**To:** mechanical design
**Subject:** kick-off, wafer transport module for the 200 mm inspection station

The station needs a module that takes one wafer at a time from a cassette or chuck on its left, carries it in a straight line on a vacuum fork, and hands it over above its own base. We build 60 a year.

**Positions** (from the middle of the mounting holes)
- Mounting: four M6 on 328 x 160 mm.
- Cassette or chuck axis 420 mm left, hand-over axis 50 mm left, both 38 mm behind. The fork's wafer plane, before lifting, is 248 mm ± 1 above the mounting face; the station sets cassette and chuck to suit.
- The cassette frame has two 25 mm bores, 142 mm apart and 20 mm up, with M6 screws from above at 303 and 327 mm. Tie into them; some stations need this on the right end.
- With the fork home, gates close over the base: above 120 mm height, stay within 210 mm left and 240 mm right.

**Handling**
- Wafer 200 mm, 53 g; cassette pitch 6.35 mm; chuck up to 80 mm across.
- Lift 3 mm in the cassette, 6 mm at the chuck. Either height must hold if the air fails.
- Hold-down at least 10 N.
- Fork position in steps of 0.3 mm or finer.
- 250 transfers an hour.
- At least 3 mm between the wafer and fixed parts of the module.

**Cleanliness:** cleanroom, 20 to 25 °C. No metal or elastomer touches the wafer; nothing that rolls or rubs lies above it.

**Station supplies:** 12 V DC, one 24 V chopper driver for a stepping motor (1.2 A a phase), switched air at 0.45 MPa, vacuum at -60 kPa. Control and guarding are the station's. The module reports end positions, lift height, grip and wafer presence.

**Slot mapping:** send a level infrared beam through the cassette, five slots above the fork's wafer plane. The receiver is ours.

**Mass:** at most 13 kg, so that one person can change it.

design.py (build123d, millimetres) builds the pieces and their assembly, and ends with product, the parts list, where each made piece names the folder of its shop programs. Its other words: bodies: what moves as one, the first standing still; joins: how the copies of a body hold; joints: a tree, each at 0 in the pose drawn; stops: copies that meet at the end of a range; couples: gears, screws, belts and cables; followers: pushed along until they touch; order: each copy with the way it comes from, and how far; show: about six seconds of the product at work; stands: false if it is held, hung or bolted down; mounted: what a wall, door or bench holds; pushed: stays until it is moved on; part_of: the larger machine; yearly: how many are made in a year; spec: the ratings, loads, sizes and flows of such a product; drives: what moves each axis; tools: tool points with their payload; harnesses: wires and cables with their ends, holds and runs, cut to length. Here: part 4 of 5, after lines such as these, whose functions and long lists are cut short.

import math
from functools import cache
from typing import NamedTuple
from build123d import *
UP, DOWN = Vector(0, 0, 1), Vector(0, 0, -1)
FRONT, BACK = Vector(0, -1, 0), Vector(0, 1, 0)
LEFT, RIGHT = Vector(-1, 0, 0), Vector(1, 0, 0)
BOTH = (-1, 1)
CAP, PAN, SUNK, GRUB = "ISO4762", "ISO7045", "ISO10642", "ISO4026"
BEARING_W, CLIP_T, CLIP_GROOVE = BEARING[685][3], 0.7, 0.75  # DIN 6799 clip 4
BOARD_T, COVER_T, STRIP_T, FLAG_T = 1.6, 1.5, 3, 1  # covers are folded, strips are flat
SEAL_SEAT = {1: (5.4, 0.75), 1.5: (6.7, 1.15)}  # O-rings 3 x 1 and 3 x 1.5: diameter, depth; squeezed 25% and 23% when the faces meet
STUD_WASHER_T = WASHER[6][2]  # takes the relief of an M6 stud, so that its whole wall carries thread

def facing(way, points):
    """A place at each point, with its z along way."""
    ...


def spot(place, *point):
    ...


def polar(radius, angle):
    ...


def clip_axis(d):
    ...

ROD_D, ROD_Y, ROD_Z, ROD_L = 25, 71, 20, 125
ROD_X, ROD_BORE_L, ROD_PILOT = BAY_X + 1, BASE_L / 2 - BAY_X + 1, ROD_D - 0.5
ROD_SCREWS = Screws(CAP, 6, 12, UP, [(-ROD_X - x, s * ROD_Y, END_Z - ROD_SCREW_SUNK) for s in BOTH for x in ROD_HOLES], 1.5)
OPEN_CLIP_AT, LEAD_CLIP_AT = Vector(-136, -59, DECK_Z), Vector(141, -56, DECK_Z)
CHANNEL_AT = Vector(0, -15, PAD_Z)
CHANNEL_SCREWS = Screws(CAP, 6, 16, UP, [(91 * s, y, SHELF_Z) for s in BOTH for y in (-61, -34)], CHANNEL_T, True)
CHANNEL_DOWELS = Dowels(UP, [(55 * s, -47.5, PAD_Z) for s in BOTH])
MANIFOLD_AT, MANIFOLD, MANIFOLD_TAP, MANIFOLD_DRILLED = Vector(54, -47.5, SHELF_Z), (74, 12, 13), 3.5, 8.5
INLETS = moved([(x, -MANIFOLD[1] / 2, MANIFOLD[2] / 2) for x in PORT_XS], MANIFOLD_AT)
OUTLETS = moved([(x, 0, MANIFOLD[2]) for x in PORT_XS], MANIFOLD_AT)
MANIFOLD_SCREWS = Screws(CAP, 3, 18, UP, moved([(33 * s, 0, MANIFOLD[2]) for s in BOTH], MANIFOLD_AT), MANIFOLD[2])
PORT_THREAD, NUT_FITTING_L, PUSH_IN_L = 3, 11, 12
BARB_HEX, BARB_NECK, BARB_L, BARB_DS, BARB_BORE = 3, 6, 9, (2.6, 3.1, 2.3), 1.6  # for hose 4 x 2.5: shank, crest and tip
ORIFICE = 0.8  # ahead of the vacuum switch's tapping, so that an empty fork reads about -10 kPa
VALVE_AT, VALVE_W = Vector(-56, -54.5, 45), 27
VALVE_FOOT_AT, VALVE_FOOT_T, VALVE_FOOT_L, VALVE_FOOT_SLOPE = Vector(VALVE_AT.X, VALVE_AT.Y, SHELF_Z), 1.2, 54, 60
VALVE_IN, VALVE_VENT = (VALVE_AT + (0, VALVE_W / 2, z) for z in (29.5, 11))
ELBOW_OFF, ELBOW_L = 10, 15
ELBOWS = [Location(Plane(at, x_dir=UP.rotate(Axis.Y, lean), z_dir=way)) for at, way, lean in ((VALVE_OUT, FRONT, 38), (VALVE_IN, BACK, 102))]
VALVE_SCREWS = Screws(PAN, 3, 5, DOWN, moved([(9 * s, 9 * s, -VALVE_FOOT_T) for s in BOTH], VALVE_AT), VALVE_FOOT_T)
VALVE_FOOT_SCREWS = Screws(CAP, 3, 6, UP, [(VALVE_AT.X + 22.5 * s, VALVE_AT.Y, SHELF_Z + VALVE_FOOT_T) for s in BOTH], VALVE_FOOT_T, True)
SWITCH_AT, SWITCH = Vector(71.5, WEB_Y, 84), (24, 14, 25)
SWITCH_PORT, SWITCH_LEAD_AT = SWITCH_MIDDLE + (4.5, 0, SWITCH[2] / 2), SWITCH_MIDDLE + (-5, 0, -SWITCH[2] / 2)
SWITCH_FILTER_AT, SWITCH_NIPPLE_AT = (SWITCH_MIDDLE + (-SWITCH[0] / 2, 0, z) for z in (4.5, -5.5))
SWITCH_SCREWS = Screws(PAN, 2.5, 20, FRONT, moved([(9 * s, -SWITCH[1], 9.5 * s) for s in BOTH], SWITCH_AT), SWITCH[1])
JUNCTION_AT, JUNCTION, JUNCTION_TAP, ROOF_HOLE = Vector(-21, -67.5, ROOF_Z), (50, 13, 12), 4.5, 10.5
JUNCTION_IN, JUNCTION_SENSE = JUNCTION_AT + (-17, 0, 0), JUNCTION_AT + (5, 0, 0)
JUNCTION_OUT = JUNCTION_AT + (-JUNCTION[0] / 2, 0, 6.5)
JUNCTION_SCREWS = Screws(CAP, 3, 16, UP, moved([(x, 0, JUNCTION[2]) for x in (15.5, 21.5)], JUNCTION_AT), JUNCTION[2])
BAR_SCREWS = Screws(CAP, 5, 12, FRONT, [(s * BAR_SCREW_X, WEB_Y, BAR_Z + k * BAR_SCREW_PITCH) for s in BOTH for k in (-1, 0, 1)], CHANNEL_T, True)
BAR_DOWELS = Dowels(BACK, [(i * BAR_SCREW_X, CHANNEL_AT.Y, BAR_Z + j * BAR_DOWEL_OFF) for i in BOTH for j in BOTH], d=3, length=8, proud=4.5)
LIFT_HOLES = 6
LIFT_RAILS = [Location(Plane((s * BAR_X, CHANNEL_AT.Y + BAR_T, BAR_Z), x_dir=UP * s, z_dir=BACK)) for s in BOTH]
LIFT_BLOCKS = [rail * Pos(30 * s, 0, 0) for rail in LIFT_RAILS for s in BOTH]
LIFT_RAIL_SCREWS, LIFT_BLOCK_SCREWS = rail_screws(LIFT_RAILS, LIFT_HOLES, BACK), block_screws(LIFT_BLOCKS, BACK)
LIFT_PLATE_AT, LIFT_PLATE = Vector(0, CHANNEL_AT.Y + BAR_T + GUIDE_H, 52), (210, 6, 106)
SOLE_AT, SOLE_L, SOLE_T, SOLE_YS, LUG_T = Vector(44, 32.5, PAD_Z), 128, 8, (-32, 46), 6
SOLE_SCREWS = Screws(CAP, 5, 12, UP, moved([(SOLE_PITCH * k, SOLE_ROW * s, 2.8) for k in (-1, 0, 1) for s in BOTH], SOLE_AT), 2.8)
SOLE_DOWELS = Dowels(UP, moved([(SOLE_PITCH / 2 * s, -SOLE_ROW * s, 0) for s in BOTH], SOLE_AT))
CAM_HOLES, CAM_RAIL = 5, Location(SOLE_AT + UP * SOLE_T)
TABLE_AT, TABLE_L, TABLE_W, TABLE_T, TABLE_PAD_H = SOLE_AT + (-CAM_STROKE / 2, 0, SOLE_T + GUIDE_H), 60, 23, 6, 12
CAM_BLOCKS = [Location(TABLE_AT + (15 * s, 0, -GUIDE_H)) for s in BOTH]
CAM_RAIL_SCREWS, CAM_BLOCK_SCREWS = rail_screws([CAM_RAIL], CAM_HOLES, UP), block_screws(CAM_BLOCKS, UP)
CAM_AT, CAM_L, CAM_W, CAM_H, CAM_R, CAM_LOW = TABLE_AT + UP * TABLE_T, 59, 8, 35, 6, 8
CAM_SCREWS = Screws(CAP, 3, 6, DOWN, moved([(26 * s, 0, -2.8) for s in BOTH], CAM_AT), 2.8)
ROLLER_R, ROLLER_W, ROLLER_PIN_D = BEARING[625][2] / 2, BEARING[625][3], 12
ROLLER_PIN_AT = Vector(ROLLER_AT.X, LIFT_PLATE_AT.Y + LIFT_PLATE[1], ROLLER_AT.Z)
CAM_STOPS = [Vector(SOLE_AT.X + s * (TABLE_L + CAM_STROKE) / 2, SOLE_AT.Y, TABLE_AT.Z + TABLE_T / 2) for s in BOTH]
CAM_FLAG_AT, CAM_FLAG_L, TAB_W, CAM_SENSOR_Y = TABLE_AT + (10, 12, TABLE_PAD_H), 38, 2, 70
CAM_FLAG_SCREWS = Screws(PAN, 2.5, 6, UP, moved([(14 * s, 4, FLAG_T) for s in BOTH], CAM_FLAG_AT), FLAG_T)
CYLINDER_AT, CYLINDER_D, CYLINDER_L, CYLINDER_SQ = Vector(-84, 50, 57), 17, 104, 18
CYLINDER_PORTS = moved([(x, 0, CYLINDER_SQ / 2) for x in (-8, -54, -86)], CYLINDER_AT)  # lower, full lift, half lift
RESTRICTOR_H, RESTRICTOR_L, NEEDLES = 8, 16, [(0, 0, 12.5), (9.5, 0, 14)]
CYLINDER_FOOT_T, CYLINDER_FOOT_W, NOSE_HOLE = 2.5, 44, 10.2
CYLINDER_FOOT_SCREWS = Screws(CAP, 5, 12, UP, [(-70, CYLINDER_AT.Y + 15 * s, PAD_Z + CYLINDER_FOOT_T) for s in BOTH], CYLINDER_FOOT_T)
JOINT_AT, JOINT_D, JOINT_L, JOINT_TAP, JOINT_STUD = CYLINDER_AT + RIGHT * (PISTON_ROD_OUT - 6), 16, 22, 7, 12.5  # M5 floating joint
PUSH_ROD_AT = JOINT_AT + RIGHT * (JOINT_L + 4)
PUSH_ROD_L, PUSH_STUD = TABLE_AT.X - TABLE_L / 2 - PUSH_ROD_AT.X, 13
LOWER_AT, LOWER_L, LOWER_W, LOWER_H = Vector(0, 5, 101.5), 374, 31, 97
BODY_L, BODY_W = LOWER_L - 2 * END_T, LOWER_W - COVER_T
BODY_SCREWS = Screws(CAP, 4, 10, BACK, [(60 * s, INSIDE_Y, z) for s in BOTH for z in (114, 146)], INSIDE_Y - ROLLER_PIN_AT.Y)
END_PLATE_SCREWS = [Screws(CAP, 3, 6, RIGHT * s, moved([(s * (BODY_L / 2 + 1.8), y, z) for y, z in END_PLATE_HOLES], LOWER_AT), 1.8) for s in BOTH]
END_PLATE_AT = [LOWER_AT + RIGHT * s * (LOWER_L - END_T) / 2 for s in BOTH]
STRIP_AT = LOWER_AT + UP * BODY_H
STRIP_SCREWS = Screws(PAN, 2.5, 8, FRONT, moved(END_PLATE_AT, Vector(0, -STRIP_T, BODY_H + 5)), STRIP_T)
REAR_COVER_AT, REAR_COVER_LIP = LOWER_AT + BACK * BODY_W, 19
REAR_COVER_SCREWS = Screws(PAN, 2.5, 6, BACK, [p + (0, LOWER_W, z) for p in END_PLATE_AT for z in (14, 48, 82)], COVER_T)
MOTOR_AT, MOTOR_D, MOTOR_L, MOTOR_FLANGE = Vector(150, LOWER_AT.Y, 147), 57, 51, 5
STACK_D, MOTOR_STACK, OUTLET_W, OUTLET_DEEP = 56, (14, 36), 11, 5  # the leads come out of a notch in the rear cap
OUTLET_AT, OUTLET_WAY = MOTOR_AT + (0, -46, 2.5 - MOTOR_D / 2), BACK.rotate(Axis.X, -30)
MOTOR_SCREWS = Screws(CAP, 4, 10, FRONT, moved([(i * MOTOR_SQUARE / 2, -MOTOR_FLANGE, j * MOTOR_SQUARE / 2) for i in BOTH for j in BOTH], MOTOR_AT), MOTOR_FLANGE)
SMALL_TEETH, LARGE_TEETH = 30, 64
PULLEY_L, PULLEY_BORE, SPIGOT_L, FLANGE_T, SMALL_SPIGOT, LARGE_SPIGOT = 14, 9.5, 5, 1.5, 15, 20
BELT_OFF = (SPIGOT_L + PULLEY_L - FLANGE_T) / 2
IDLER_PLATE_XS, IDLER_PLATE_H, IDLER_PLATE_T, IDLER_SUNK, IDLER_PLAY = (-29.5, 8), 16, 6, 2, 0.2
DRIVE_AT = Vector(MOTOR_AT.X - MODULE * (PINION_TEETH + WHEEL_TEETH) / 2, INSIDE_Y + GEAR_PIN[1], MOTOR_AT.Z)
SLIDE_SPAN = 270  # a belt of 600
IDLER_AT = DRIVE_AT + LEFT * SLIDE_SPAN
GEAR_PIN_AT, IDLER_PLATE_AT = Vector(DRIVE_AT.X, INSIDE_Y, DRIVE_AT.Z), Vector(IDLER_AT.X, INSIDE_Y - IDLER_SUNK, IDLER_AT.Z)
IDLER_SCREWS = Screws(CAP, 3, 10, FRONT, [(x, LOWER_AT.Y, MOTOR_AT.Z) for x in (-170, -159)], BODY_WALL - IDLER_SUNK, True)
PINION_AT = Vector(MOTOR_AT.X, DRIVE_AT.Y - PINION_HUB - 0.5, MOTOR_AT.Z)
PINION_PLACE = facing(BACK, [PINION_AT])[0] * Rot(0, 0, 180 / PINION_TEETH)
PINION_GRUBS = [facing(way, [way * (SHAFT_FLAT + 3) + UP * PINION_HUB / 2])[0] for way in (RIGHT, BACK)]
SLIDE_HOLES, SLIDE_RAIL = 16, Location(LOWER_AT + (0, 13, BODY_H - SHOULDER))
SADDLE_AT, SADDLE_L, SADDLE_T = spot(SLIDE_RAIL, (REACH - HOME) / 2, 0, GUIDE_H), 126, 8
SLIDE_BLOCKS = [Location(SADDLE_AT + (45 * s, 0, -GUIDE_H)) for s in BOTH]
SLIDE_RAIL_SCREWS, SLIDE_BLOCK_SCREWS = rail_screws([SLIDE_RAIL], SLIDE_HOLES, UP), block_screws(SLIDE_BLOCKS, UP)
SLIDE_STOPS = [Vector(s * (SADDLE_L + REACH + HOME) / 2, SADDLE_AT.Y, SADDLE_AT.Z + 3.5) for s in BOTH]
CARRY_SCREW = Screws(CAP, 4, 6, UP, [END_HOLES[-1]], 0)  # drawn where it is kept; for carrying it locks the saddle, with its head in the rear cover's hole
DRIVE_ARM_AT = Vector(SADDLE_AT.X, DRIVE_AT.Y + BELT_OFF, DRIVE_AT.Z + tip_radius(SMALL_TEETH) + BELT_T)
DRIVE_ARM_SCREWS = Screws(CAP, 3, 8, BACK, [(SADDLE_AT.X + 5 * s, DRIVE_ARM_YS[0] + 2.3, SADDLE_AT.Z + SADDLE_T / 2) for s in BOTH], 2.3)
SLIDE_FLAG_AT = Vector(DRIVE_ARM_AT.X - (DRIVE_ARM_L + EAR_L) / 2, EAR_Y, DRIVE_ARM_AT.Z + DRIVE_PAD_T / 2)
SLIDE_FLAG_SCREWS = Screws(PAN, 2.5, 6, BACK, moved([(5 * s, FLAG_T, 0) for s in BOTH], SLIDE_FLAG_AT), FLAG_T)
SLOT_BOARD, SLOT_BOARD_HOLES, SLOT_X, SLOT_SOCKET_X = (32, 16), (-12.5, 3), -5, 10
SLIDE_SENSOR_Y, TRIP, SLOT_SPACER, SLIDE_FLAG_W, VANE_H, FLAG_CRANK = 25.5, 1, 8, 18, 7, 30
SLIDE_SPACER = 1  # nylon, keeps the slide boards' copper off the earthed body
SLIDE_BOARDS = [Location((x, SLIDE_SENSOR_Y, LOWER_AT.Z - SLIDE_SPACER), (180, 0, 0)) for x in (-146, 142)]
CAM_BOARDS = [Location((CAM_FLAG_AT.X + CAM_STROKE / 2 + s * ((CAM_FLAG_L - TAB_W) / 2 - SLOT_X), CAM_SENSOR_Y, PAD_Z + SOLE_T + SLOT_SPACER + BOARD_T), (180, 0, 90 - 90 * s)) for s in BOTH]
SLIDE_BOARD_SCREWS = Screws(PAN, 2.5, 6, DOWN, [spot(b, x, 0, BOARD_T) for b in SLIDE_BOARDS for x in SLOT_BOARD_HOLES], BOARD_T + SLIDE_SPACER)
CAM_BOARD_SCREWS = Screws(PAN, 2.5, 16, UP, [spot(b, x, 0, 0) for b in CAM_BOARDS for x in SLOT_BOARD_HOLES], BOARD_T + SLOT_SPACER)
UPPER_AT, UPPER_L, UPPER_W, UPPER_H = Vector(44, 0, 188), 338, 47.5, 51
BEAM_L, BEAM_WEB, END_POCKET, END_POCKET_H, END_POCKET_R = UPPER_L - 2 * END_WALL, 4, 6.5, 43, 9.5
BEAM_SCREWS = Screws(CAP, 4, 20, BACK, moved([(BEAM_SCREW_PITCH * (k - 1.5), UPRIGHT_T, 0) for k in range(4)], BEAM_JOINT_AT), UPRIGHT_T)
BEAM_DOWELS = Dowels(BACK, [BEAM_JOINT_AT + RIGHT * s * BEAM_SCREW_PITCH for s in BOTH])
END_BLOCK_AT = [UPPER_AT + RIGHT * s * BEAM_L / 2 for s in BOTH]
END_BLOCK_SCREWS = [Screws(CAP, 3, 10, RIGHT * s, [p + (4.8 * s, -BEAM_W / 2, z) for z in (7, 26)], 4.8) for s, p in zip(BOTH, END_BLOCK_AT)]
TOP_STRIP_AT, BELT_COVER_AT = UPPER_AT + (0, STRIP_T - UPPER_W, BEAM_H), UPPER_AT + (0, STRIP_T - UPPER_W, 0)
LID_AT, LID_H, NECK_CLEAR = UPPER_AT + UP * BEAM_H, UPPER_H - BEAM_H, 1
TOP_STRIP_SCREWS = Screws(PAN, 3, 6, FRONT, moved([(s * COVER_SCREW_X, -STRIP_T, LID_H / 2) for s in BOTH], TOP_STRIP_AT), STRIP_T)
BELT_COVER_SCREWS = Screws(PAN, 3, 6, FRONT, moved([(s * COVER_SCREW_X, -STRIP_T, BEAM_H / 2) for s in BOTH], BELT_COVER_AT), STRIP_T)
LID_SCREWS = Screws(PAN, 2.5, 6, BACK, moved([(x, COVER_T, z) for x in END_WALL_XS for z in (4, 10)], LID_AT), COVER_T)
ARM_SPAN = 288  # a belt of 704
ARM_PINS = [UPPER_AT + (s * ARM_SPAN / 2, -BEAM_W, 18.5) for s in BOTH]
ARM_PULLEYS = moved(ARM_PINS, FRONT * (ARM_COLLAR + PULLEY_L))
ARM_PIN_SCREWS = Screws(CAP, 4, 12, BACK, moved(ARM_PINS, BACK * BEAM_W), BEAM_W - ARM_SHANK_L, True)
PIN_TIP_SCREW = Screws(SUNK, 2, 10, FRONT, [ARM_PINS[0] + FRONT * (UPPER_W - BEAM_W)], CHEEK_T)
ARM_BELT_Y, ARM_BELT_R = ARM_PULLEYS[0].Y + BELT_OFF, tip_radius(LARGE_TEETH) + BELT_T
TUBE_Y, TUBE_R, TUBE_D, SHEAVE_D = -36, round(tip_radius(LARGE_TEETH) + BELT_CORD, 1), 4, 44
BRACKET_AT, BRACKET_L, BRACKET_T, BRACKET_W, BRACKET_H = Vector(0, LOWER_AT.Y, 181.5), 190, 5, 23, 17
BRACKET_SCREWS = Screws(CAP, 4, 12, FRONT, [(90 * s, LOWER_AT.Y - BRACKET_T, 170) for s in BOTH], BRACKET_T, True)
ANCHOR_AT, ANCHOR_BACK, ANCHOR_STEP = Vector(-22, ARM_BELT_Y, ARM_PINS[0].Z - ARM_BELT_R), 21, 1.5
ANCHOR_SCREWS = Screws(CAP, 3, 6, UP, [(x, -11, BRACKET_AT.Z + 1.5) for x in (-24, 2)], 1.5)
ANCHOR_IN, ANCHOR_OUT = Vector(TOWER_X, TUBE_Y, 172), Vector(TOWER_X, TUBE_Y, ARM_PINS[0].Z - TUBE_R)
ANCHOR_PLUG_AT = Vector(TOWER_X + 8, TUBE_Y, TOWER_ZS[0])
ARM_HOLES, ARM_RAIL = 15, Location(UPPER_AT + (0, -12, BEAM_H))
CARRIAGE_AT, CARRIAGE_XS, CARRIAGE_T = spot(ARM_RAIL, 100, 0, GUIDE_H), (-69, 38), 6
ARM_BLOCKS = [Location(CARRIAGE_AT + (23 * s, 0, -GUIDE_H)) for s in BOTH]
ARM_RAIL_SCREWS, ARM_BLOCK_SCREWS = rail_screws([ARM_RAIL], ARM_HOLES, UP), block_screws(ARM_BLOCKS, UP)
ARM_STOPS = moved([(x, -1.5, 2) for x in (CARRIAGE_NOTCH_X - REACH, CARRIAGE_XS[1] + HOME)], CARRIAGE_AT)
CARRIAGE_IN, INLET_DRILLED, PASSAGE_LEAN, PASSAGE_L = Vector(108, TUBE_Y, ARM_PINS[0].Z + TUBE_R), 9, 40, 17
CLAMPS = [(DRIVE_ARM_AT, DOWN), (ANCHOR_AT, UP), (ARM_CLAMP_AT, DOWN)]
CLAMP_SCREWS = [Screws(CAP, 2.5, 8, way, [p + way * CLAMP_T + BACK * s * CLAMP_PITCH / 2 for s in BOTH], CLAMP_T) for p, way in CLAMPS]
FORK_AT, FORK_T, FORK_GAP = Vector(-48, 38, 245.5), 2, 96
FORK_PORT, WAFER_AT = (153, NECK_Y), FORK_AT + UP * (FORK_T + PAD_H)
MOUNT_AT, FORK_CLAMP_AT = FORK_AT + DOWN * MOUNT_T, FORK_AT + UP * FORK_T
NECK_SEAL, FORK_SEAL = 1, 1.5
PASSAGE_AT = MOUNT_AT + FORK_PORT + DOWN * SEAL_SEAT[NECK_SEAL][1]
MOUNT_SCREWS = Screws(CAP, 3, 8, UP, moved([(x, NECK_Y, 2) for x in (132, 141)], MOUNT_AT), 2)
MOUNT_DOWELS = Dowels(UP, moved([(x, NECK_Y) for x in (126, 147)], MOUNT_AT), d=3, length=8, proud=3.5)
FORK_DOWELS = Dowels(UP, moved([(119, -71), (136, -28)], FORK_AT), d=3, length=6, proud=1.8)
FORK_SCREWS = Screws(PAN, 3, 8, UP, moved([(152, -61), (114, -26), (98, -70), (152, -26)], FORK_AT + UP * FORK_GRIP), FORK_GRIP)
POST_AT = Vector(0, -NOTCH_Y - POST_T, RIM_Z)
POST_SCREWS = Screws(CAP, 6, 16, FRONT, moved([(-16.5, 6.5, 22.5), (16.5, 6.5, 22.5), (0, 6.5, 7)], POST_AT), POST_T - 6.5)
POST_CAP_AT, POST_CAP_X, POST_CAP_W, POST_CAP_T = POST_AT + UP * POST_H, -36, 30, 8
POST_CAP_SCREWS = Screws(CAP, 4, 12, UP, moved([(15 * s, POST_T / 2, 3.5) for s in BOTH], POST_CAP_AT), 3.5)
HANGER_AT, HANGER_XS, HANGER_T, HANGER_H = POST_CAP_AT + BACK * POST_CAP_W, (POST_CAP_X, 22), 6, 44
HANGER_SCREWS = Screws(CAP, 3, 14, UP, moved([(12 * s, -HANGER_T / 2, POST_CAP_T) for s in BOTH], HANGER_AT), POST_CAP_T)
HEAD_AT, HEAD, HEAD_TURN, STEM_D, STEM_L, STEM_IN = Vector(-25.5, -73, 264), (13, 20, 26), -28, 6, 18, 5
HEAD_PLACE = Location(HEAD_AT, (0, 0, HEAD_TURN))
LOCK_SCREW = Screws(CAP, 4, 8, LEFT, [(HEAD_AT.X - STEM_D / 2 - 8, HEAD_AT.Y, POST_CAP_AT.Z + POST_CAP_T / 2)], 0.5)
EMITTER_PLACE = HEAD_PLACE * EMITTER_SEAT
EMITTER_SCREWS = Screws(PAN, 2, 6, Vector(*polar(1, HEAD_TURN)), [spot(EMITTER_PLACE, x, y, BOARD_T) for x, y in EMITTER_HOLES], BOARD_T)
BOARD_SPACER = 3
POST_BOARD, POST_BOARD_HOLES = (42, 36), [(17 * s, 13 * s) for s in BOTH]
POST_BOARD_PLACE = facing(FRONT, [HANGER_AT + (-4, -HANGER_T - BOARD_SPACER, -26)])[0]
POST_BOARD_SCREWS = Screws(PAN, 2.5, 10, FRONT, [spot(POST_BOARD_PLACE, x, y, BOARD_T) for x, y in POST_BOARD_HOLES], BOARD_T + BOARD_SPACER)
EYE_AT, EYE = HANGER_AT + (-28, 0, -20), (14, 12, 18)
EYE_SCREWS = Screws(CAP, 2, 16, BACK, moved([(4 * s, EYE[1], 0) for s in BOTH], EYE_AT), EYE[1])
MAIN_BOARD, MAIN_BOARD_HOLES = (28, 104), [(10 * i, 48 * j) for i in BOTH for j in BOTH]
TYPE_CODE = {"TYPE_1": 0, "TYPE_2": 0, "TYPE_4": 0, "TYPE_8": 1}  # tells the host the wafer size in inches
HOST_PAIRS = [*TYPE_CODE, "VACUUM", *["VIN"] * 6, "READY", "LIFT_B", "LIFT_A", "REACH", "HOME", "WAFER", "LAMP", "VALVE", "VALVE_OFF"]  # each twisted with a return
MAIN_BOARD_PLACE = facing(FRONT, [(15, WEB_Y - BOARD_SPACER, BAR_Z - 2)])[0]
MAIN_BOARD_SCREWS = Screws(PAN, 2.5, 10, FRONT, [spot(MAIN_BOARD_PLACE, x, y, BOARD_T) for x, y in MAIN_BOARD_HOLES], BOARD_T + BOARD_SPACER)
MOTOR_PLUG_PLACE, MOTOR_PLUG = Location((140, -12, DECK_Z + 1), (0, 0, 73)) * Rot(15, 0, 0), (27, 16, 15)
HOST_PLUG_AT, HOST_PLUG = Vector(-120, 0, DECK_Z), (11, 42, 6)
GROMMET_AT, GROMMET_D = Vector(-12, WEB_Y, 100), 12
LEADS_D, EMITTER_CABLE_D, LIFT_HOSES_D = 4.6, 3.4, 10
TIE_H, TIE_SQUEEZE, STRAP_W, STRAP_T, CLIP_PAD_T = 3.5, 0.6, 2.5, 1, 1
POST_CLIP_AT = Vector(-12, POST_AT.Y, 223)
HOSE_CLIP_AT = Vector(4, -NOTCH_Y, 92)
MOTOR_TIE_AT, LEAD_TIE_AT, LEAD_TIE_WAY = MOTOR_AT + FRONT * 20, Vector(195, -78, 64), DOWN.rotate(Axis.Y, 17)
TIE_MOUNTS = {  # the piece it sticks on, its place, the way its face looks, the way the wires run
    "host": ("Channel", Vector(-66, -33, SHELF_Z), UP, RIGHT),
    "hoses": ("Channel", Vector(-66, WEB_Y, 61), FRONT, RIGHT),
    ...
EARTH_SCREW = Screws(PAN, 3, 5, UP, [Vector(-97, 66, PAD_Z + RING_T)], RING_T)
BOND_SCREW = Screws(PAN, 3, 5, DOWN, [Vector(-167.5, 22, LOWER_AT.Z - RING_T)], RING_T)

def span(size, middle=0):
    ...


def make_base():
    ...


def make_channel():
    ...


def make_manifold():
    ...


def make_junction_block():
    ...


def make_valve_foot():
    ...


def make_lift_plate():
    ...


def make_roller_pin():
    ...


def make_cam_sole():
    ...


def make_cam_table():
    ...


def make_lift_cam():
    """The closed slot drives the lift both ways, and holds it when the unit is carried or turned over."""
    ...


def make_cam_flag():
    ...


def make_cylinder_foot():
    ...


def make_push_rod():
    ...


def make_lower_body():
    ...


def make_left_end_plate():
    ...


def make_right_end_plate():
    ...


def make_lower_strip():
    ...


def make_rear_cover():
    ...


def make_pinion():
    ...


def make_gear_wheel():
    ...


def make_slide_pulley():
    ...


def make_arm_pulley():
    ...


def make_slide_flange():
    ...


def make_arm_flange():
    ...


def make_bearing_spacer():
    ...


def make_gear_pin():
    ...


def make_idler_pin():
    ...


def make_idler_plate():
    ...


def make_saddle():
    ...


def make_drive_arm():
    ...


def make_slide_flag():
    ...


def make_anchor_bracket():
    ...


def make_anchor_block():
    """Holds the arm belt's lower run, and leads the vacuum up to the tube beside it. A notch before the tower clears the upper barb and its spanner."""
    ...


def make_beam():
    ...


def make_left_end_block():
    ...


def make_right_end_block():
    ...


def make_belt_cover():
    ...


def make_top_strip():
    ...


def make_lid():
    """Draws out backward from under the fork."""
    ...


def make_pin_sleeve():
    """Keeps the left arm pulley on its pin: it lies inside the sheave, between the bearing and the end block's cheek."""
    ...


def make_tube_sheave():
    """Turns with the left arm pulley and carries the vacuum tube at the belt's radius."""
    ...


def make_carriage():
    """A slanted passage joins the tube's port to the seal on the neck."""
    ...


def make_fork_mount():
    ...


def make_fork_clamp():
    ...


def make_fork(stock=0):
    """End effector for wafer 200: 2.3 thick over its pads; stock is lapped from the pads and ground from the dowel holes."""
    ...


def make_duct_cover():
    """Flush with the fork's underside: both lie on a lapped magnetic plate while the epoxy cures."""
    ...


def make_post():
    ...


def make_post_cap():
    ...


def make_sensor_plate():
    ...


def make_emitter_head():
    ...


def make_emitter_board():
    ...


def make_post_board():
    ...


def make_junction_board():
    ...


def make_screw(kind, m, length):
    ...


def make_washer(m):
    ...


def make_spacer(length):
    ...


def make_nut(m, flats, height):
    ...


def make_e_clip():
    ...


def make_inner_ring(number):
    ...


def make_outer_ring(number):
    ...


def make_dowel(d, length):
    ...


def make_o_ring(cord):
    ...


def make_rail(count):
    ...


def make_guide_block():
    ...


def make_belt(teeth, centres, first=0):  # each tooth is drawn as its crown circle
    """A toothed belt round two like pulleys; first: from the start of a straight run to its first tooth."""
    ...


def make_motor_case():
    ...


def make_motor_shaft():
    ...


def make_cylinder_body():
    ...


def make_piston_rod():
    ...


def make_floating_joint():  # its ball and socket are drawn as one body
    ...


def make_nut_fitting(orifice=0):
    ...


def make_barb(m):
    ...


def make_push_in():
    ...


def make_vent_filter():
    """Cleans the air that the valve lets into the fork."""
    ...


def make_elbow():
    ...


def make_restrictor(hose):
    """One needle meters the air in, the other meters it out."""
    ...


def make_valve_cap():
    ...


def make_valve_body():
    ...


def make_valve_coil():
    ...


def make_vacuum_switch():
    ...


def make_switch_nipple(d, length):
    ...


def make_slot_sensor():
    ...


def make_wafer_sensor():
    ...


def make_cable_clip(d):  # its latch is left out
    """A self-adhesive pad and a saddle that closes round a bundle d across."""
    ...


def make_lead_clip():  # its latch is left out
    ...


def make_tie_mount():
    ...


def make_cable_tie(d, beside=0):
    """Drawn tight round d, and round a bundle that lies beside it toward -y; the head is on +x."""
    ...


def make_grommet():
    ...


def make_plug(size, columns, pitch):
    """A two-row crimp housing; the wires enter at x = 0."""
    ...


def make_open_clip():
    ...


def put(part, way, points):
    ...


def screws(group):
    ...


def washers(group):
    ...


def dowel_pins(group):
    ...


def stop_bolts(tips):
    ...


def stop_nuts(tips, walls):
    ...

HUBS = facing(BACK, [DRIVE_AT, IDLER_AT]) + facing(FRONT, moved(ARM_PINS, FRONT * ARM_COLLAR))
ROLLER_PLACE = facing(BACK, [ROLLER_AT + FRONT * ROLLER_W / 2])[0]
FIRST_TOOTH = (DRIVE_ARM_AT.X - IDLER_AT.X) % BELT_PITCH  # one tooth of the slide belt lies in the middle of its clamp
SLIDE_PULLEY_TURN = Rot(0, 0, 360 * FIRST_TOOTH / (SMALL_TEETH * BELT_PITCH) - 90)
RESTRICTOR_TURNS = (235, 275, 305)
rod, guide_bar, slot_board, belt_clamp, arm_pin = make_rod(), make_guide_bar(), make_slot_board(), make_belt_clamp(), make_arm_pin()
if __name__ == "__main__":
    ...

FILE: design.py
    slide_pulley, slide_flange, arm_pulley, bearing_spacer = make_slide_pulley(), make_slide_flange(), make_arm_pulley(), make_bearing_spacer()
    assembly = Compound(children=[
        Location() * make_base(),  # Base-1
        *[Location(Plane((-ROD_X, s * ROD_Y, ROD_Z), x_dir=FRONT, z_dir=LEFT)) * rod for s in BOTH],  # Rod
        *screws(ROD_SCREWS),  # Rod screw
        *screws(CARRY_SCREW),  # Carry screw
        Location(OPEN_CLIP_AT) * make_open_clip(),  # Open clip-1
        Location(LEAD_CLIP_AT) * make_lead_clip(),  # Lead clip-1
        *[Location(Plane(at, x_dir=along, z_dir=way)) * make_tie_mount() for _, at, way, along in TIE_MOUNTS.values()],  # Tie mount
        *screws(EARTH_SCREW),  # Earth screw
        *put(make_grommet(), FRONT, [GROMMET_AT]),  # Grommet
        MOTOR_PLUG_PLACE * make_plug(MOTOR_PLUG, 3, 5),  # Motor plug-1
        Location(HOST_PLUG_AT) * make_plug(HOST_PLUG, len(HOST_PAIRS), 2),  # Host plug-1

        Location(CHANNEL_AT) * make_channel(),  # Channel-1
        *dowel_pins(CHANNEL_DOWELS),  # Dowel
        *screws(CHANNEL_SCREWS),  # Channel screw
        *washers(CHANNEL_SCREWS),  # Channel washer
        Location(MANIFOLD_AT) * make_manifold(),  # Manifold-1
        *screws(MANIFOLD_SCREWS),  # Manifold screw
        *put(make_push_in(), FRONT, INLETS),  # Inlet fitting
        *put(make_nut_fitting(), UP, OUTLETS[:3]),  # Tube fitting
        *put(make_nut_fitting(ORIFICE), DOWN, [JUNCTION_IN]),  # Orifice fitting
        *put(make_barb(5), UP, OUTLETS[3:]),  # Large barb
        *put(make_barb(5), LEFT, [JUNCTION_OUT]),  # Large barb
        *put(make_barb(5), DOWN, [JUNCTION_SENSE]),  # Large barb
        Location(VALVE_FOOT_AT) * make_valve_foot(),  # Valve foot-1
        *screws(VALVE_FOOT_SCREWS),  # Valve foot screw
        *washers(VALVE_FOOT_SCREWS),  # Valve foot washer
        Location(VALVE_AT) * make_valve_cap(),  # Valve cap-1
        Location(VALVE_AT) * make_valve_body(),  # Valve body-1
        Location(VALVE_AT) * make_valve_coil(),  # Valve coil-1
        *screws(VALVE_SCREWS),  # Valve screw
        *[place * make_elbow() for place in ELBOWS],  # Elbow
        *put(make_vent_filter(), BACK, [VALVE_VENT]),  # Vent filter
        Location(SWITCH_AT) * make_vacuum_switch(),  # Vacuum switch-1
        *put(make_switch_nipple(6.5, 22), LEFT, [SWITCH_FILTER_AT]),  # Switch filter
        *put(make_switch_nipple(4.5, 15), LEFT, [SWITCH_NIPPLE_AT]),  # Switch nipple
        *screws(SWITCH_SCREWS),  # Switch screw
        Location(JUNCTION_AT) * make_junction_block(),  # Junction block-1
        *screws(JUNCTION_SCREWS),  # Junction screw
        MAIN_BOARD_PLACE * make_junction_board(),  # Junction board-1
        *[MAIN_BOARD_PLACE * Pos(x, y, -BOARD_SPACER) * make_spacer(BOARD_SPACER) for x, y in MAIN_BOARD_HOLES],  # Short spacer
        *screws(MAIN_BOARD_SCREWS),  # Junction board screw

        *[place * guide_bar for place in LIFT_RAILS],  # Guide bar
        *dowel_pins(BAR_DOWELS),  # Bar dowel
        *screws(BAR_SCREWS),  # Bar screw
        *washers(BAR_SCREWS),  # Bar washer
        *[place * make_rail(LIFT_HOLES) for place in LIFT_RAILS],  # Lift rail
        *screws(LIFT_RAIL_SCREWS),  # Lift rail screw
        *[place * make_guide_block() for place in LIFT_BLOCKS],  # Lift block
        Location(LIFT_PLATE_AT) * make_lift_plate(),  # Lift plate-1
        *screws(LIFT_BLOCK_SCREWS),  # Lift block screw
        *put(make_washer(6), BACK, [ROLLER_PIN_AT]),  # Stud washer
        *put(make_roller_pin(), BACK, [ROLLER_PIN_AT + BACK * STUD_WASHER_T]),  # Roller pin
        ROLLER_PLACE * make_inner_ring(625),  # Roller inner ring-1
        ROLLER_PLACE * make_outer_ring(625),  # Roller outer ring-1
        ROLLER_PLACE * Pos(0, 0, ROLLER_W) * make_e_clip(),  # Roller clip-1

        Location(SOLE_AT) * make_cam_sole(),  # Cam sole-1
        *dowel_pins(SOLE_DOWELS),  # Dowel
        *screws(SOLE_SCREWS),  # Sole screw
        CAM_RAIL * make_rail(CAM_HOLES),  # Cam rail-1
        *screws(CAM_RAIL_SCREWS),  # Cam rail screw
        *[place * make_guide_block() for place in CAM_BLOCKS],  # Cam block
        Location(TABLE_AT) * make_cam_table(),  # Cam table-1
        *screws(CAM_BLOCK_SCREWS),  # Cam block screw
        Location(CAM_AT) * make_lift_cam(),  # Lift cam-1
        *screws(CAM_SCREWS),  # Cam screw
        Location(CAM_FLAG_AT) * make_cam_flag(),  # Cam flag-1
        *screws(CAM_FLAG_SCREWS),  # Cam flag screw
        *stop_bolts(CAM_STOPS),  # Cam stop
        *stop_nuts(CAM_STOPS, span(SOLE_L - 2 * LUG_T, SOLE_AT.X)),  # Cam stop nut
        *[place * slot_board for place in CAM_BOARDS + SLIDE_BOARDS],  # Slot board
        *[place * Location((SLOT_X, 0, 0), (180, 0, 0)) * make_slot_sensor() for place in CAM_BOARDS + SLIDE_BOARDS],  # Slot sensor
        *[place * Pos(x, 0, BOARD_T) * make_spacer(SLOT_SPACER) for place in CAM_BOARDS for x in SLOT_BOARD_HOLES],  # Long spacer
        *screws(CAM_BOARD_SCREWS),  # Cam board screw
        Location(CYLINDER_AT) * make_cylinder_foot(),  # Cylinder foot-1
        *screws(CYLINDER_FOOT_SCREWS),  # Cylinder foot screw
        Location(CYLINDER_AT) * make_cylinder_body(),  # Cylinder body-1
        *put(make_piston_rod(), RIGHT, [CYLINDER_AT]),  # Piston rod
        *put(make_nut(10, 16, 5), RIGHT, [CYLINDER_AT + RIGHT * CYLINDER_FOOT_T]),  # Nose nut
        *[Location(port, (0, 0, turn)) * make_restrictor(6) for port, turn in zip(CYLINDER_PORTS[:2], RESTRICTOR_TURNS)],  # Large restrictor
        Location(CYLINDER_PORTS[2], (0, 0, RESTRICTOR_TURNS[2])) * make_restrictor(4),  # Small restrictor-1
        *put(make_floating_joint(), RIGHT, [JOINT_AT]),  # Floating joint
        *put(make_push_rod(), RIGHT, [PUSH_ROD_AT]),  # Push rod
        *put(make_nut(5, 8, 2.5), LEFT, [JOINT_AT, PUSH_ROD_AT]),  # Push rod nut
        *put(make_washer(5), RIGHT, [PUSH_ROD_AT + RIGHT * (PUSH_ROD_L + LUG_T)]),  # Push rod washer

        *put(make_nut(5, 8, 4.7), RIGHT, [PUSH_ROD_AT + RIGHT * (PUSH_ROD_L + LUG_T + 1)]),  # Table nut

        Location(LOWER_AT) * make_lower_body(),  # Lower body-1
        *screws(BODY_SCREWS),  # Body screw
        Location(END_PLATE_AT[0]) * make_left_end_plate(),  # Left end plate-1
        *screws(END_PLATE_SCREWS[0]),  # Left plate screw
        Location(END_PLATE_AT[1]) * make_right_end_plate(),  # Right end plate-1
        *screws(END_PLATE_SCREWS[1]),  # Right plate screw
        Location(STRIP_AT) * make_lower_strip(),  # Lower strip-1
        *screws(STRIP_SCREWS),  # Lower strip screw
        Location(REAR_COVER_AT) * make_rear_cover(),  # Rear cover-1
        *screws(REAR_COVER_SCREWS),  # Rear cover screw
        *put(make_motor_case(), BACK, [MOTOR_AT]),  # Motor case
        PINION_PLACE * Pos(0, 0, MOTOR_AT.Y - PINION_AT.Y) * make_motor_shaft(),  # Motor shaft-1
        *screws(MOTOR_SCREWS),  # Motor screw
        *put(make_cable_tie(STACK_D, LEADS_D - TIE_SQUEEZE), FRONT, [MOTOR_TIE_AT]),  # Motor tie
        *put(make_cable_tie(LEADS_D), LEAD_TIE_WAY, [LEAD_TIE_AT]),  # Lead tie
        PINION_PLACE * make_pinion(),  # Pinion-1
        *[PINION_PLACE * place * make_screw(GRUB, 3, 3) for place in PINION_GRUBS],  # Pinion set screw
        *put(make_gear_pin(), BACK, [GEAR_PIN_AT]),  # Gear pin
        HUBS[0] * make_gear_wheel(),  # Gear wheel-1
        Location(IDLER_PLATE_AT) * make_idler_plate(),  # Idler plate-1
        *screws(IDLER_SCREWS),  # Idler screw
        *washers(IDLER_SCREWS),  # Idler washer
        *put(make_idler_pin(), BACK, [IDLER_PLATE_AT + BACK * IDLER_PLATE_T]),  # Idler pin
        *[hub * SLIDE_PULLEY_TURN * slide_pulley for hub in HUBS[:2]],  # Slide pulley
        *[hub * Pos(0, 0, PULLEY_L - FLANGE_T) * slide_flange for hub in HUBS[:2]],  # Slide flange
        HUBS[1] * Location((0, 0, SPIGOT_L), (180, 0, 0)) * slide_flange,  # Slide flange-3
        *[hub * Pos(0, 0, z) * make_inner_ring(685) for hub in HUBS for z in (0, PULLEY_L - BEARING_W)],  # Inner ring
        *[hub * Pos(0, 0, z) * make_outer_ring(685) for hub in HUBS for z in (0, PULLEY_L - BEARING_W)],  # Outer ring
        *[hub * Pos(0, 0, BEARING_W) * bearing_spacer for hub in HUBS],  # Bearing spacer
        *[HUBS[k] * Pos(0, 0, PULLEY_L) * Rot(0, 0, turn) * make_e_clip() for k, turn in ((0, 0), (1, 180), (3, 0))],  # Pulley clip
        HUBS[2] * Pos(0, 0, PULLEY_L) * make_pin_sleeve(),  # Pin sleeve-1
        *put(make_belt(SMALL_TEETH, SLIDE_SPAN, FIRST_TOOTH), BACK, [(DRIVE_AT + IDLER_AT) / 2 + BACK * BELT_OFF]),  # Slide belt
        SLIDE_RAIL * make_rail(SLIDE_HOLES),  # Slide rail-1
        *screws(SLIDE_RAIL_SCREWS),  # Slide rail screw
        *[place * make_guide_block() for place in SLIDE_BLOCKS],  # Slide block
        Location(SADDLE_AT) * make_saddle(),  # Saddle-1
        *screws(SLIDE_BLOCK_SCREWS),  # Slide block screw
        *stop_bolts(SLIDE_STOPS),  # Slide stop
        *stop_nuts(SLIDE_STOPS, span(BODY_L)),  # Slide stop nut
        Location(DRIVE_ARM_AT) * make_drive_arm(),  # Drive arm-1
        *screws(DRIVE_ARM_SCREWS),  # Drive arm screw
        *[facing(way, [at])[0] * belt_clamp for at, way in CLAMPS],  # Belt clamp
        *screws(CLAMP_SCREWS[0]),  # Slide clamp screw
        Location(SLIDE_FLAG_AT) * make_slide_flag(),  # Slide flag-1
        *screws(SLIDE_FLAG_SCREWS),  # Slide flag screw
        *[place * Pos(x, 0, -SLIDE_SPACER) * make_spacer(SLIDE_SPACER) for place in SLIDE_BOARDS for x in SLOT_BOARD_HOLES],  # Thin spacer
        *screws(SLIDE_BOARD_SCREWS),  # Slide board screw
        *screws(BOND_SCREW),  # Bond screw

        Location(BRACKET_AT) * make_anchor_bracket(),  # Anchor bracket-1
        *screws(BRACKET_SCREWS),  # Bracket screw
        *washers(BRACKET_SCREWS),  # Bracket washer
        Location(ANCHOR_AT) * make_anchor_block(),  # Anchor block-1
        *screws(ANCHOR_SCREWS),  # Anchor screw
        *screws(CLAMP_SCREWS[1]),  # Anchor clamp screw
        *put(make_screw(GRUB, 3, 3), DOWN, [ANCHOR_PLUG_AT]),  # Port plug
        *put(make_barb(3), LEFT, [ANCHOR_IN, ANCHOR_OUT, CARRIAGE_IN]),  # Small barb
        *put(make_barb(3), UP, [SWITCH_PORT]),  # Small barb

        Location(UPPER_AT) * make_beam(),  # Beam-1
        *dowel_pins(BEAM_DOWELS),  # Dowel
        *screws(BEAM_SCREWS),  # Beam screw
        Location(END_BLOCK_AT[0]) * make_left_end_block(),  # Left end block-1
        *screws(END_BLOCK_SCREWS[0]),  # Left block screw
        Location(END_BLOCK_AT[1]) * make_right_end_block(),  # Right end block-1
        *screws(END_BLOCK_SCREWS[1]),  # Right block screw
        Location(BELT_COVER_AT) * make_belt_cover(),  # Belt cover-1
        *screws(BELT_COVER_SCREWS),  # Belt cover screw
        Location(TOP_STRIP_AT) * make_top_strip(),  # Top strip-1
        *screws(TOP_STRIP_SCREWS),  # Top strip screw
        Location(LID_AT) * make_lid(),  # Lid-1
        *screws(LID_SCREWS),  # Lid screw
        *put(arm_pin, FRONT, ARM_PINS),  # Arm pin
        *screws(ARM_PIN_SCREWS),  # Arm pin screw
        *washers(ARM_PIN_SCREWS),  # Arm pin washer
        *screws(PIN_TIP_SCREW),  # Pin tip screw
        *put(arm_pulley, BACK, ARM_PULLEYS),  # Arm pulley
        *put(make_tube_sheave(), BACK, ARM_PULLEYS[:1]),  # Tube sheave
        *put(make_arm_flange(), BACK, [ARM_PULLEYS[0] + BACK * (PULLEY_L - FLANGE_T)]),  # Arm flange
        *put(make_belt(LARGE_TEETH, ARM_SPAN), BACK, [(UPPER_AT.X, ARM_BELT_Y, ARM_PINS[0].Z)]),  # Arm belt
        ARM_RAIL * make_rail(ARM_HOLES),  # Arm rail-1
        *screws(ARM_RAIL_SCREWS),  # Arm rail screw
        *[place * make_guide_block() for place in ARM_BLOCKS],  # Arm block
        *stop_bolts(ARM_STOPS),  # Arm stop
        *stop_nuts(ARM_STOPS, span(BEAM_L, UPPER_AT.X)),  # Arm stop nut
        Location(CARRIAGE_AT) * make_carriage(),  # Carriage-1
        *screws(ARM_BLOCK_SCREWS),  # Arm block screw
        *screws(CLAMP_SCREWS[2]),  # Arm clamp screw

        Location((PASSAGE_AT + MOUNT_AT + FORK_PORT) / 2) * make_o_ring(NECK_SEAL),  # Port seal-1
        *dowel_pins(MOUNT_DOWELS),  # Mount dowel
        Location(MOUNT_AT) * make_fork_mount(),  # Fork mount-1
        *screws(MOUNT_SCREWS),  # Mount screw
        *dowel_pins(FORK_DOWELS),  # Fork dowel
        Location(FORK_AT + FORK_PORT + DOWN * SEAL_SEAT[FORK_SEAL][1] / 2) * make_o_ring(FORK_SEAL),  # Fork seal-1
        Location(FORK_AT) * make_fork(),  # Fork-1
        Location(FORK_AT) * make_duct_cover(),  # Duct cover-1
        Location(FORK_CLAMP_AT) * make_fork_clamp(),  # Fork clamp-1
        *screws(FORK_SCREWS),  # Fork screw

        Location(POST_AT) * make_post(),  # Post-1
        *screws(POST_SCREWS),  # Post screw
        *put(make_cable_clip(EMITTER_CABLE_D), FRONT, [POST_CLIP_AT]),  # Post clip
        *put(make_cable_clip(LIFT_HOSES_D), BACK, [HOSE_CLIP_AT]),  # Hose clip
        Location(POST_CAP_AT) * make_post_cap(),  # Post cap-1
        *screws(POST_CAP_SCREWS),  # Post cap screw
        Location(HANGER_AT) * make_sensor_plate(),  # Sensor plate-1
        *screws(HANGER_SCREWS),  # Sensor plate screw
        POST_BOARD_PLACE * make_post_board(),  # Post board-1
        *[POST_BOARD_PLACE * Pos(x, y, -BOARD_SPACER) * make_spacer(BOARD_SPACER) for x, y in POST_BOARD_HOLES],  # Short spacer
        *screws(POST_BOARD_SCREWS),  # Post board screw
        Location(EYE_AT) * make_wafer_sensor(),  # Wafer sensor-1
        *screws(EYE_SCREWS),  # Wafer sensor screw
        HEAD_PLACE * make_emitter_head(),  # Emitter head-1
        Location(HEAD_AT + UP * (STEM_IN - STEM_L)) * make_dowel(STEM_D, STEM_L),  # Stem-1
        *screws(LOCK_SCREW),  # Lock screw
        EMITTER_PLACE * make_emitter_board(),  # Emitter board-1
        *screws(EMITTER_SCREWS),  # Emitter screw
    ])


# ================================================================ tubes and wiring
# Supplies, all from the host:
#   motor: 1.2 A a phase in its 6 V windings, unipolar, by its own leads and plug; full speed needs a chopper driver on 24 V or more
#   control: 12 V, 0.65 A, by six pairs of the host harness to the junction board's resettable 1.1 A fuse
#   air: 0.45 MPa into one manifold port, the others vented by the host: 2 lowers, 3 lifts fully, 4 lifts halfway from below
#        at half lift the host fills port 2 as well, so that each stroke starts against air; every cylinder port is metered both in and out
#   vacuum: -60 kPa into port 1; the vacuum switch is set to -35 kPa
# Loads and inputs, on the junction board:
#   vacuum valve 0.5 A: J5, switched by Q1 and read back through R3; vacuum switch: J6; slide sensors: J2; lift sensors: J3
#   post board: J4; on that board, the wafer sensor at J2 and the emitter at J3
# The emitter sends a level beam through the cassette, five slots above the fork; its receiver stands beyond the cassette and is the host's.
# An earth lead bonds the lifting housing to the base. Guards, interlocks and the stop button are the host's.
def tie_mount(name):
    return f"Tie mount-{list(TIE_MOUNTS).index(name) + 1}"


def ties(bundle, *names):
    return {name: {"tie": tie_mount(name), "at": at + way * (TIE_H + bundle / 2), "along": along} for name, (_, at, way, along) in TIE_MOUNTS.items() if name in names}


def port(on, at, out, reach):
    return {"on": on, "by": "fitting", "at": at + out * reach, "out": out}


def tube(colour, d, start, end):
    return {"kind": f"{colour} PU hose {d}x{4 if d == 6 else 2.5}", "d": d, "colour": colour, "from": start, "to": end}


def hose(name, colour, d, start, end, *route):
    return {"name": name, "ends": {"a": start, "b": end}, "runs": [["a", *route, "b"]], "cables": [tube(colour, d, "a", "b")]}


def barb(copy, at, out):
    return port(copy, at, out, BARB_HEX)


def tube_fitting(n):
    return port(f"Tube fitting-{n}", OUTLETS[n - 1], UP, NUT_FITTING_L)


def elbow(n):
    place = ELBOWS[n - 1]
    return port(f"Elbow-{n}", spot(place, 0, 0, ELBOW_OFF), place.x_axis.direction, ELBOW_L)


def restrictor(copy, k):
    return port(copy, CYLINDER_PORTS[k] + UP * RESTRICTOR_H, Vector(*polar(1, RESTRICTOR_TURNS[k])), RESTRICTOR_L)


def socket(board, ref):
    return {"board": board, "ref": ref}


def lead(on, at, out):
    return {"on": on, "by": "lead", "at": at, "out": out}


def sensor_wires(end, signal, first, gauge, colour):
    return [[net, f"{end}.{k + 1}", f"board.{first + k}", f"AWG{gauge} {tint} flex", 0.02] for k, (net, tint) in enumerate([("+12V", "red"), (f"OUT>{signal}", colour), ("GND", "black")])]


def pair_colours(signal):
    return ("red", "white") if signal == "VIN" else ("brown", "black") if signal in ("TYPE_1", "VALVE", "VALVE_OFF") else ("blue", "black") if signal in TYPE_CODE else ("blue", "blue")


SHEAVE_WRAP = [Vector(ARM_PINS[0].X - x, TUBE_Y, ARM_PINS[0].Z + z) for x, z in (polar(TUBE_R, 45 * k) for k in range(-2, 3))]
ARM_TUBE_L = math.ceil(ANCHOR_OUT.X + CARRIAGE_IN.X - 2 * (ARM_PINS[0].X + BARB_HEX) + math.pi * TUBE_R)

HARNESSES = [
    hose("Vacuum supply", "orange", 6, tube_fitting(1), {**elbow(2), "after": "Elbow-2"}, 97, (25, -46, 78), (10, -42, 84), (-10, -36, 78), (-27, -32, 71)),
    # Riser and sense tube are made up on the loose junction block, fed down through the roof with it, and then plugged in below
    {**hose("Vacuum riser", "orange", 6, {**elbow(1), "after": "Junction screw-1"}, port("Orifice fitting-1", JUNCTION_IN, DOWN, NUT_FITTING_L),
            79, (-39, -75, 92), (-36.5, -70, 120)), "after": "Orifice fitting-1"},
    {**hose("Sense tube", "grey", TUBE_D, barb("Large barb-3", JUNCTION_SENSE, DOWN), {**barb("Small barb-4", SWITCH_PORT, UP), "after": "Junction screw-1"},
            139, (-8, -65, 136), (20, -56, 128), (44, -42, 127), (64, -33, 121)), "after": "Large barb-3"},
    hose("Lift loop", "white", TUBE_D, barb("Large barb-2", JUNCTION_OUT, LEFT), barb("Small barb-1", ANCHOR_IN, LEFT), 113, (-72, -51, 170), (-54, -34, 172)),
    {**hose("Arm tube", "grey", TUBE_D, barb("Small barb-2", ANCHOR_OUT, LEFT), barb("Small barb-3", CARRIAGE_IN, LEFT), ARM_TUBE_L, *SHEAVE_WRAP), "after": "Belt clamp-3"},
    {**hose("Lowering hose", "red", 6, tube_fitting(2), restrictor("Large restrictor-1", 0),
            115, (40, -48, 78), (24, -50, 84), (0, -47, 80), (-25, -40, 72), "elbow", 140, (-75, -36, 67), (-100, -30, 70), (-118, -10, 71), (-114, 18, 73)),
     "holds": {"elbow": {"tie": "Elbow-2", "at": VALVE_IN + (9, 3.5, -8), "along": RIGHT}}},
    {"name": "Lift hoses",
     "ends": {"full in": tube_fitting(3), "half in": barb("Large barb-1", OUTLETS[3], UP), "full": restrictor("Large restrictor-2", 1), "half": restrictor("Small restrictor-1", 2)},
     "holds": {"clip": {"by": "Hose clip-1", "at": HOSE_CLIP_AT + BACK * clip_axis(LIFT_HOSES_D), "along": UP}, **ties(LIFT_HOSES_D, "hoses")},
     "runs": [["full in", 126, (61, -48, 84), (56, -50, 101), (44, -56, 114), (27, -64, 118), (10, -73, 109), "clip"],
              ["half in", 150, (76, -47, 84), (73, -47, 101), (63, -48, 114), (46, -52, 121), (27, -60, 121), (10, -70, 111), "clip"],
              ["clip", 111, (-2, -71, 73), (-19, -54, 62), (-41, -33, 60), "hoses"],
              ["hoses", 120, (-100, -29, 64), (-124, -16, 63), (-134, 8, 70), "full"],
              ["hoses", 143, (-100, -29, 58), (-122, -18, 54), (-142, -1, 60), (-150, 20, 72), "half"]],
     "cables": [tube("black", 6, "full in", "full"), tube("blue", TUBE_D, "half in", "half")]},
    {"name": "Motor leads",
     "ends": {"motor": {**lead("Motor case-1", OUTLET_AT, OUTLET_WAY), "row": RIGHT},
              "plug": {"on": "Motor plug-1", "drawn": "Motor plug-1", "by": "Mini-Fit 2x3", "at": spot(MOTOR_PLUG_PLACE, 0, 0, MOTOR_PLUG[2] / 2), "out": -MOTOR_PLUG_PLACE.x_axis.direction}},
     "holds": {"case": {"by": "Motor tie-1", "at": MOTOR_TIE_AT + DOWN * (STACK_D + LEADS_D) / 2, "along": BACK}, "loop": {"by": "Lead tie-1", "at": LEAD_TIE_AT, "along": LEAD_TIE_WAY}},
     "runs": [["motor", 27, "case", 153, (147, -7, 115), (140, -12, 114), (143, -30, 113), (150, -48, 114), (162, -62, 113), (178, -70, 106), (192, -75, 92), (197, -77, 77),
               "loop", 129, (188, -79, 49), (175, -80, 40), (159, -80, 38), (146, -75, 39), LEAD_CLIP_AT + (0, -6, 7), LEAD_CLIP_AT + (0, 6, 7), "plug"]],
     "wires": [[net, f"motor.{n}", f"plug.{n}", f"AWG22 {colour}", 1.2]
               for n, (net, colour) in enumerate([("A", "red"), ("COM_A", "grey"), ("A_BAR", "white"), ("B", "green"), ("COM_B", "white"), ("B_BAR", "white")], 1)]},
    {"name": "Host",
     "ends": {"board": socket("Junction board-1", "J1"),
              "plug": {"on": "Host plug-1", "drawn": "Host plug-1", "by": "JST PUD 2x20", "at": HOST_PLUG_AT + UP * HOST_PLUG[2] / 2, "out": LEFT, "row": BACK}},
     "holds": {**ties(12.4, "host"), "tied": {"at": (-126, -37, 61), "along": LEFT}, "wrap": {"at": (-197, -29, 104), "along": LEFT.rotate(Axis.Y, -55)}},
     "runs": [["board", 75, (-18, -29, 64), (-30, -30, 53), (-46, -33, 48), "host"],
              {"via": ["host", 65, (-92, -36, 53), (-110, -38, 59), "tied"], "cover": "twisted"},
              {"via": ["tied", 102, (-140, -34, 65), (-148, -32, 76), (-158, -31, 93), (-168, -30, 107), (-182, -30, 112), "wrap"], "cover": "white ties"},
              {"via": ["wrap", 134, (-203, -27, 86), (-200, -24, 69), (-188, -19, 54), (-169, -12, 42), (-148, -5, 36), "plug"], "cover": "white spiral"}],
     "wires": [[net, f"board.{pin}", f"plug.{pin}", f"AWG22 {colour}", 0.1 if signal == "VIN" else 0.02]
               for n, signal in enumerate(HOST_PAIRS) for net, pin, colour in zip((signal, "GND"), (2 * n + 1, 2 * n + 2), pair_colours(signal))]},
    {"name": "Slide sensors",
     "ends": {"board": {**socket("Junction board-1", "J2"), "fitted_in_place": True}, "reach": socket("Slot board-3", "J1"), "home": socket("Slot board-4", "J1")},
     "holds": {**ties(3.6, "under", "middle"), **ties(6, "branch", "slide deck"), **ties(4.8, "slide web"), "bend": {"at": (165, -5, 102.5), "along": LEFT.rotate(Axis.Y, -30)},
               "barrel": {"tie": "Cylinder body-1", "at": CYLINDER_AT + (-72, -CYLINDER_D / 2 - 3.2, 0), "along": RIGHT}},
     "runs": [{"via": ["home", 53, (174, 19, 96), (178, 5, 97), (174, -5, 105), "bend"], "cover": "white spiral"},
              {"via": ["bend", 55, (155, -2, 98), (142, 5, 95), "under", 101, "middle", 106, "branch"], "cover": "twisted"},
              {"via": ["reach", 92, (-85, 33, 96), (-62, 26, 93), "branch"], "cover": "twisted"},
              {"via": ["branch", 89, (-112, 19, 87), (-130, 28, 64), "barrel"], "cover": "white spiral"},
              {"via": ["barrel", 194, (-172, 38, 58), (-183, 28, 62), (-184, 14, 68), (-173, 3, 76), (-155, 1, 81), (-138, 4, 83), (-120, 11, 82), (-102, 17, 70), (-96, 17, 42), "slide deck"],
               "cover": "white spiral", "dressed": True},
              ["slide deck", 77, (-45, 12, 38), (-30, -4, 47), "slide web", 100, (-24, -6, 92), GROMMET_AT + (0, 7, 1.7), GROMMET_AT + UP * 1.7, (-7, -38, 104), (8, -46, 106), "board"]],
     "wires": sensor_wires("home", "HOME", 1, 22, "white") + sensor_wires("reach", "REACH", 4, 22, "violet")},
    {"name": "Lift sensors",
     "ends": {"board": {**socket("Junction board-1", "J3"), "fitted_in_place": True}, "a": socket("Slot board-1", "J1"), "b": socket("Slot board-2", "J1")},
     "holds": {**ties(2.4, "rim", "notch"), **ties(3, "lift deck", "lift web")},
     "runs": [{"via": ["b", 78, (112, 78, 43), (100, 86, 37), "rim", 98, "notch", 68, (-46, 70, 37), "lift deck"], "cover": "twisted"}, {"via": ["a", 75, (-24, 64, 44), "lift deck"], "cover": "twisted"},
              ["lift deck", 77, (-28, 2, 39), (-14, -9, 52), "lift web", 95, (-12, -7, 90), GROMMET_AT + (0, 7, -2.6), GROMMET_AT + DOWN * 2.6, (-7, -36, 97), (8, -44, 98), "board"]],
     "wires": sensor_wires("a", "LIFT_A", 1, 26, "yellow") + sensor_wires("b", "LIFT_B", 5, 26, "brown")},
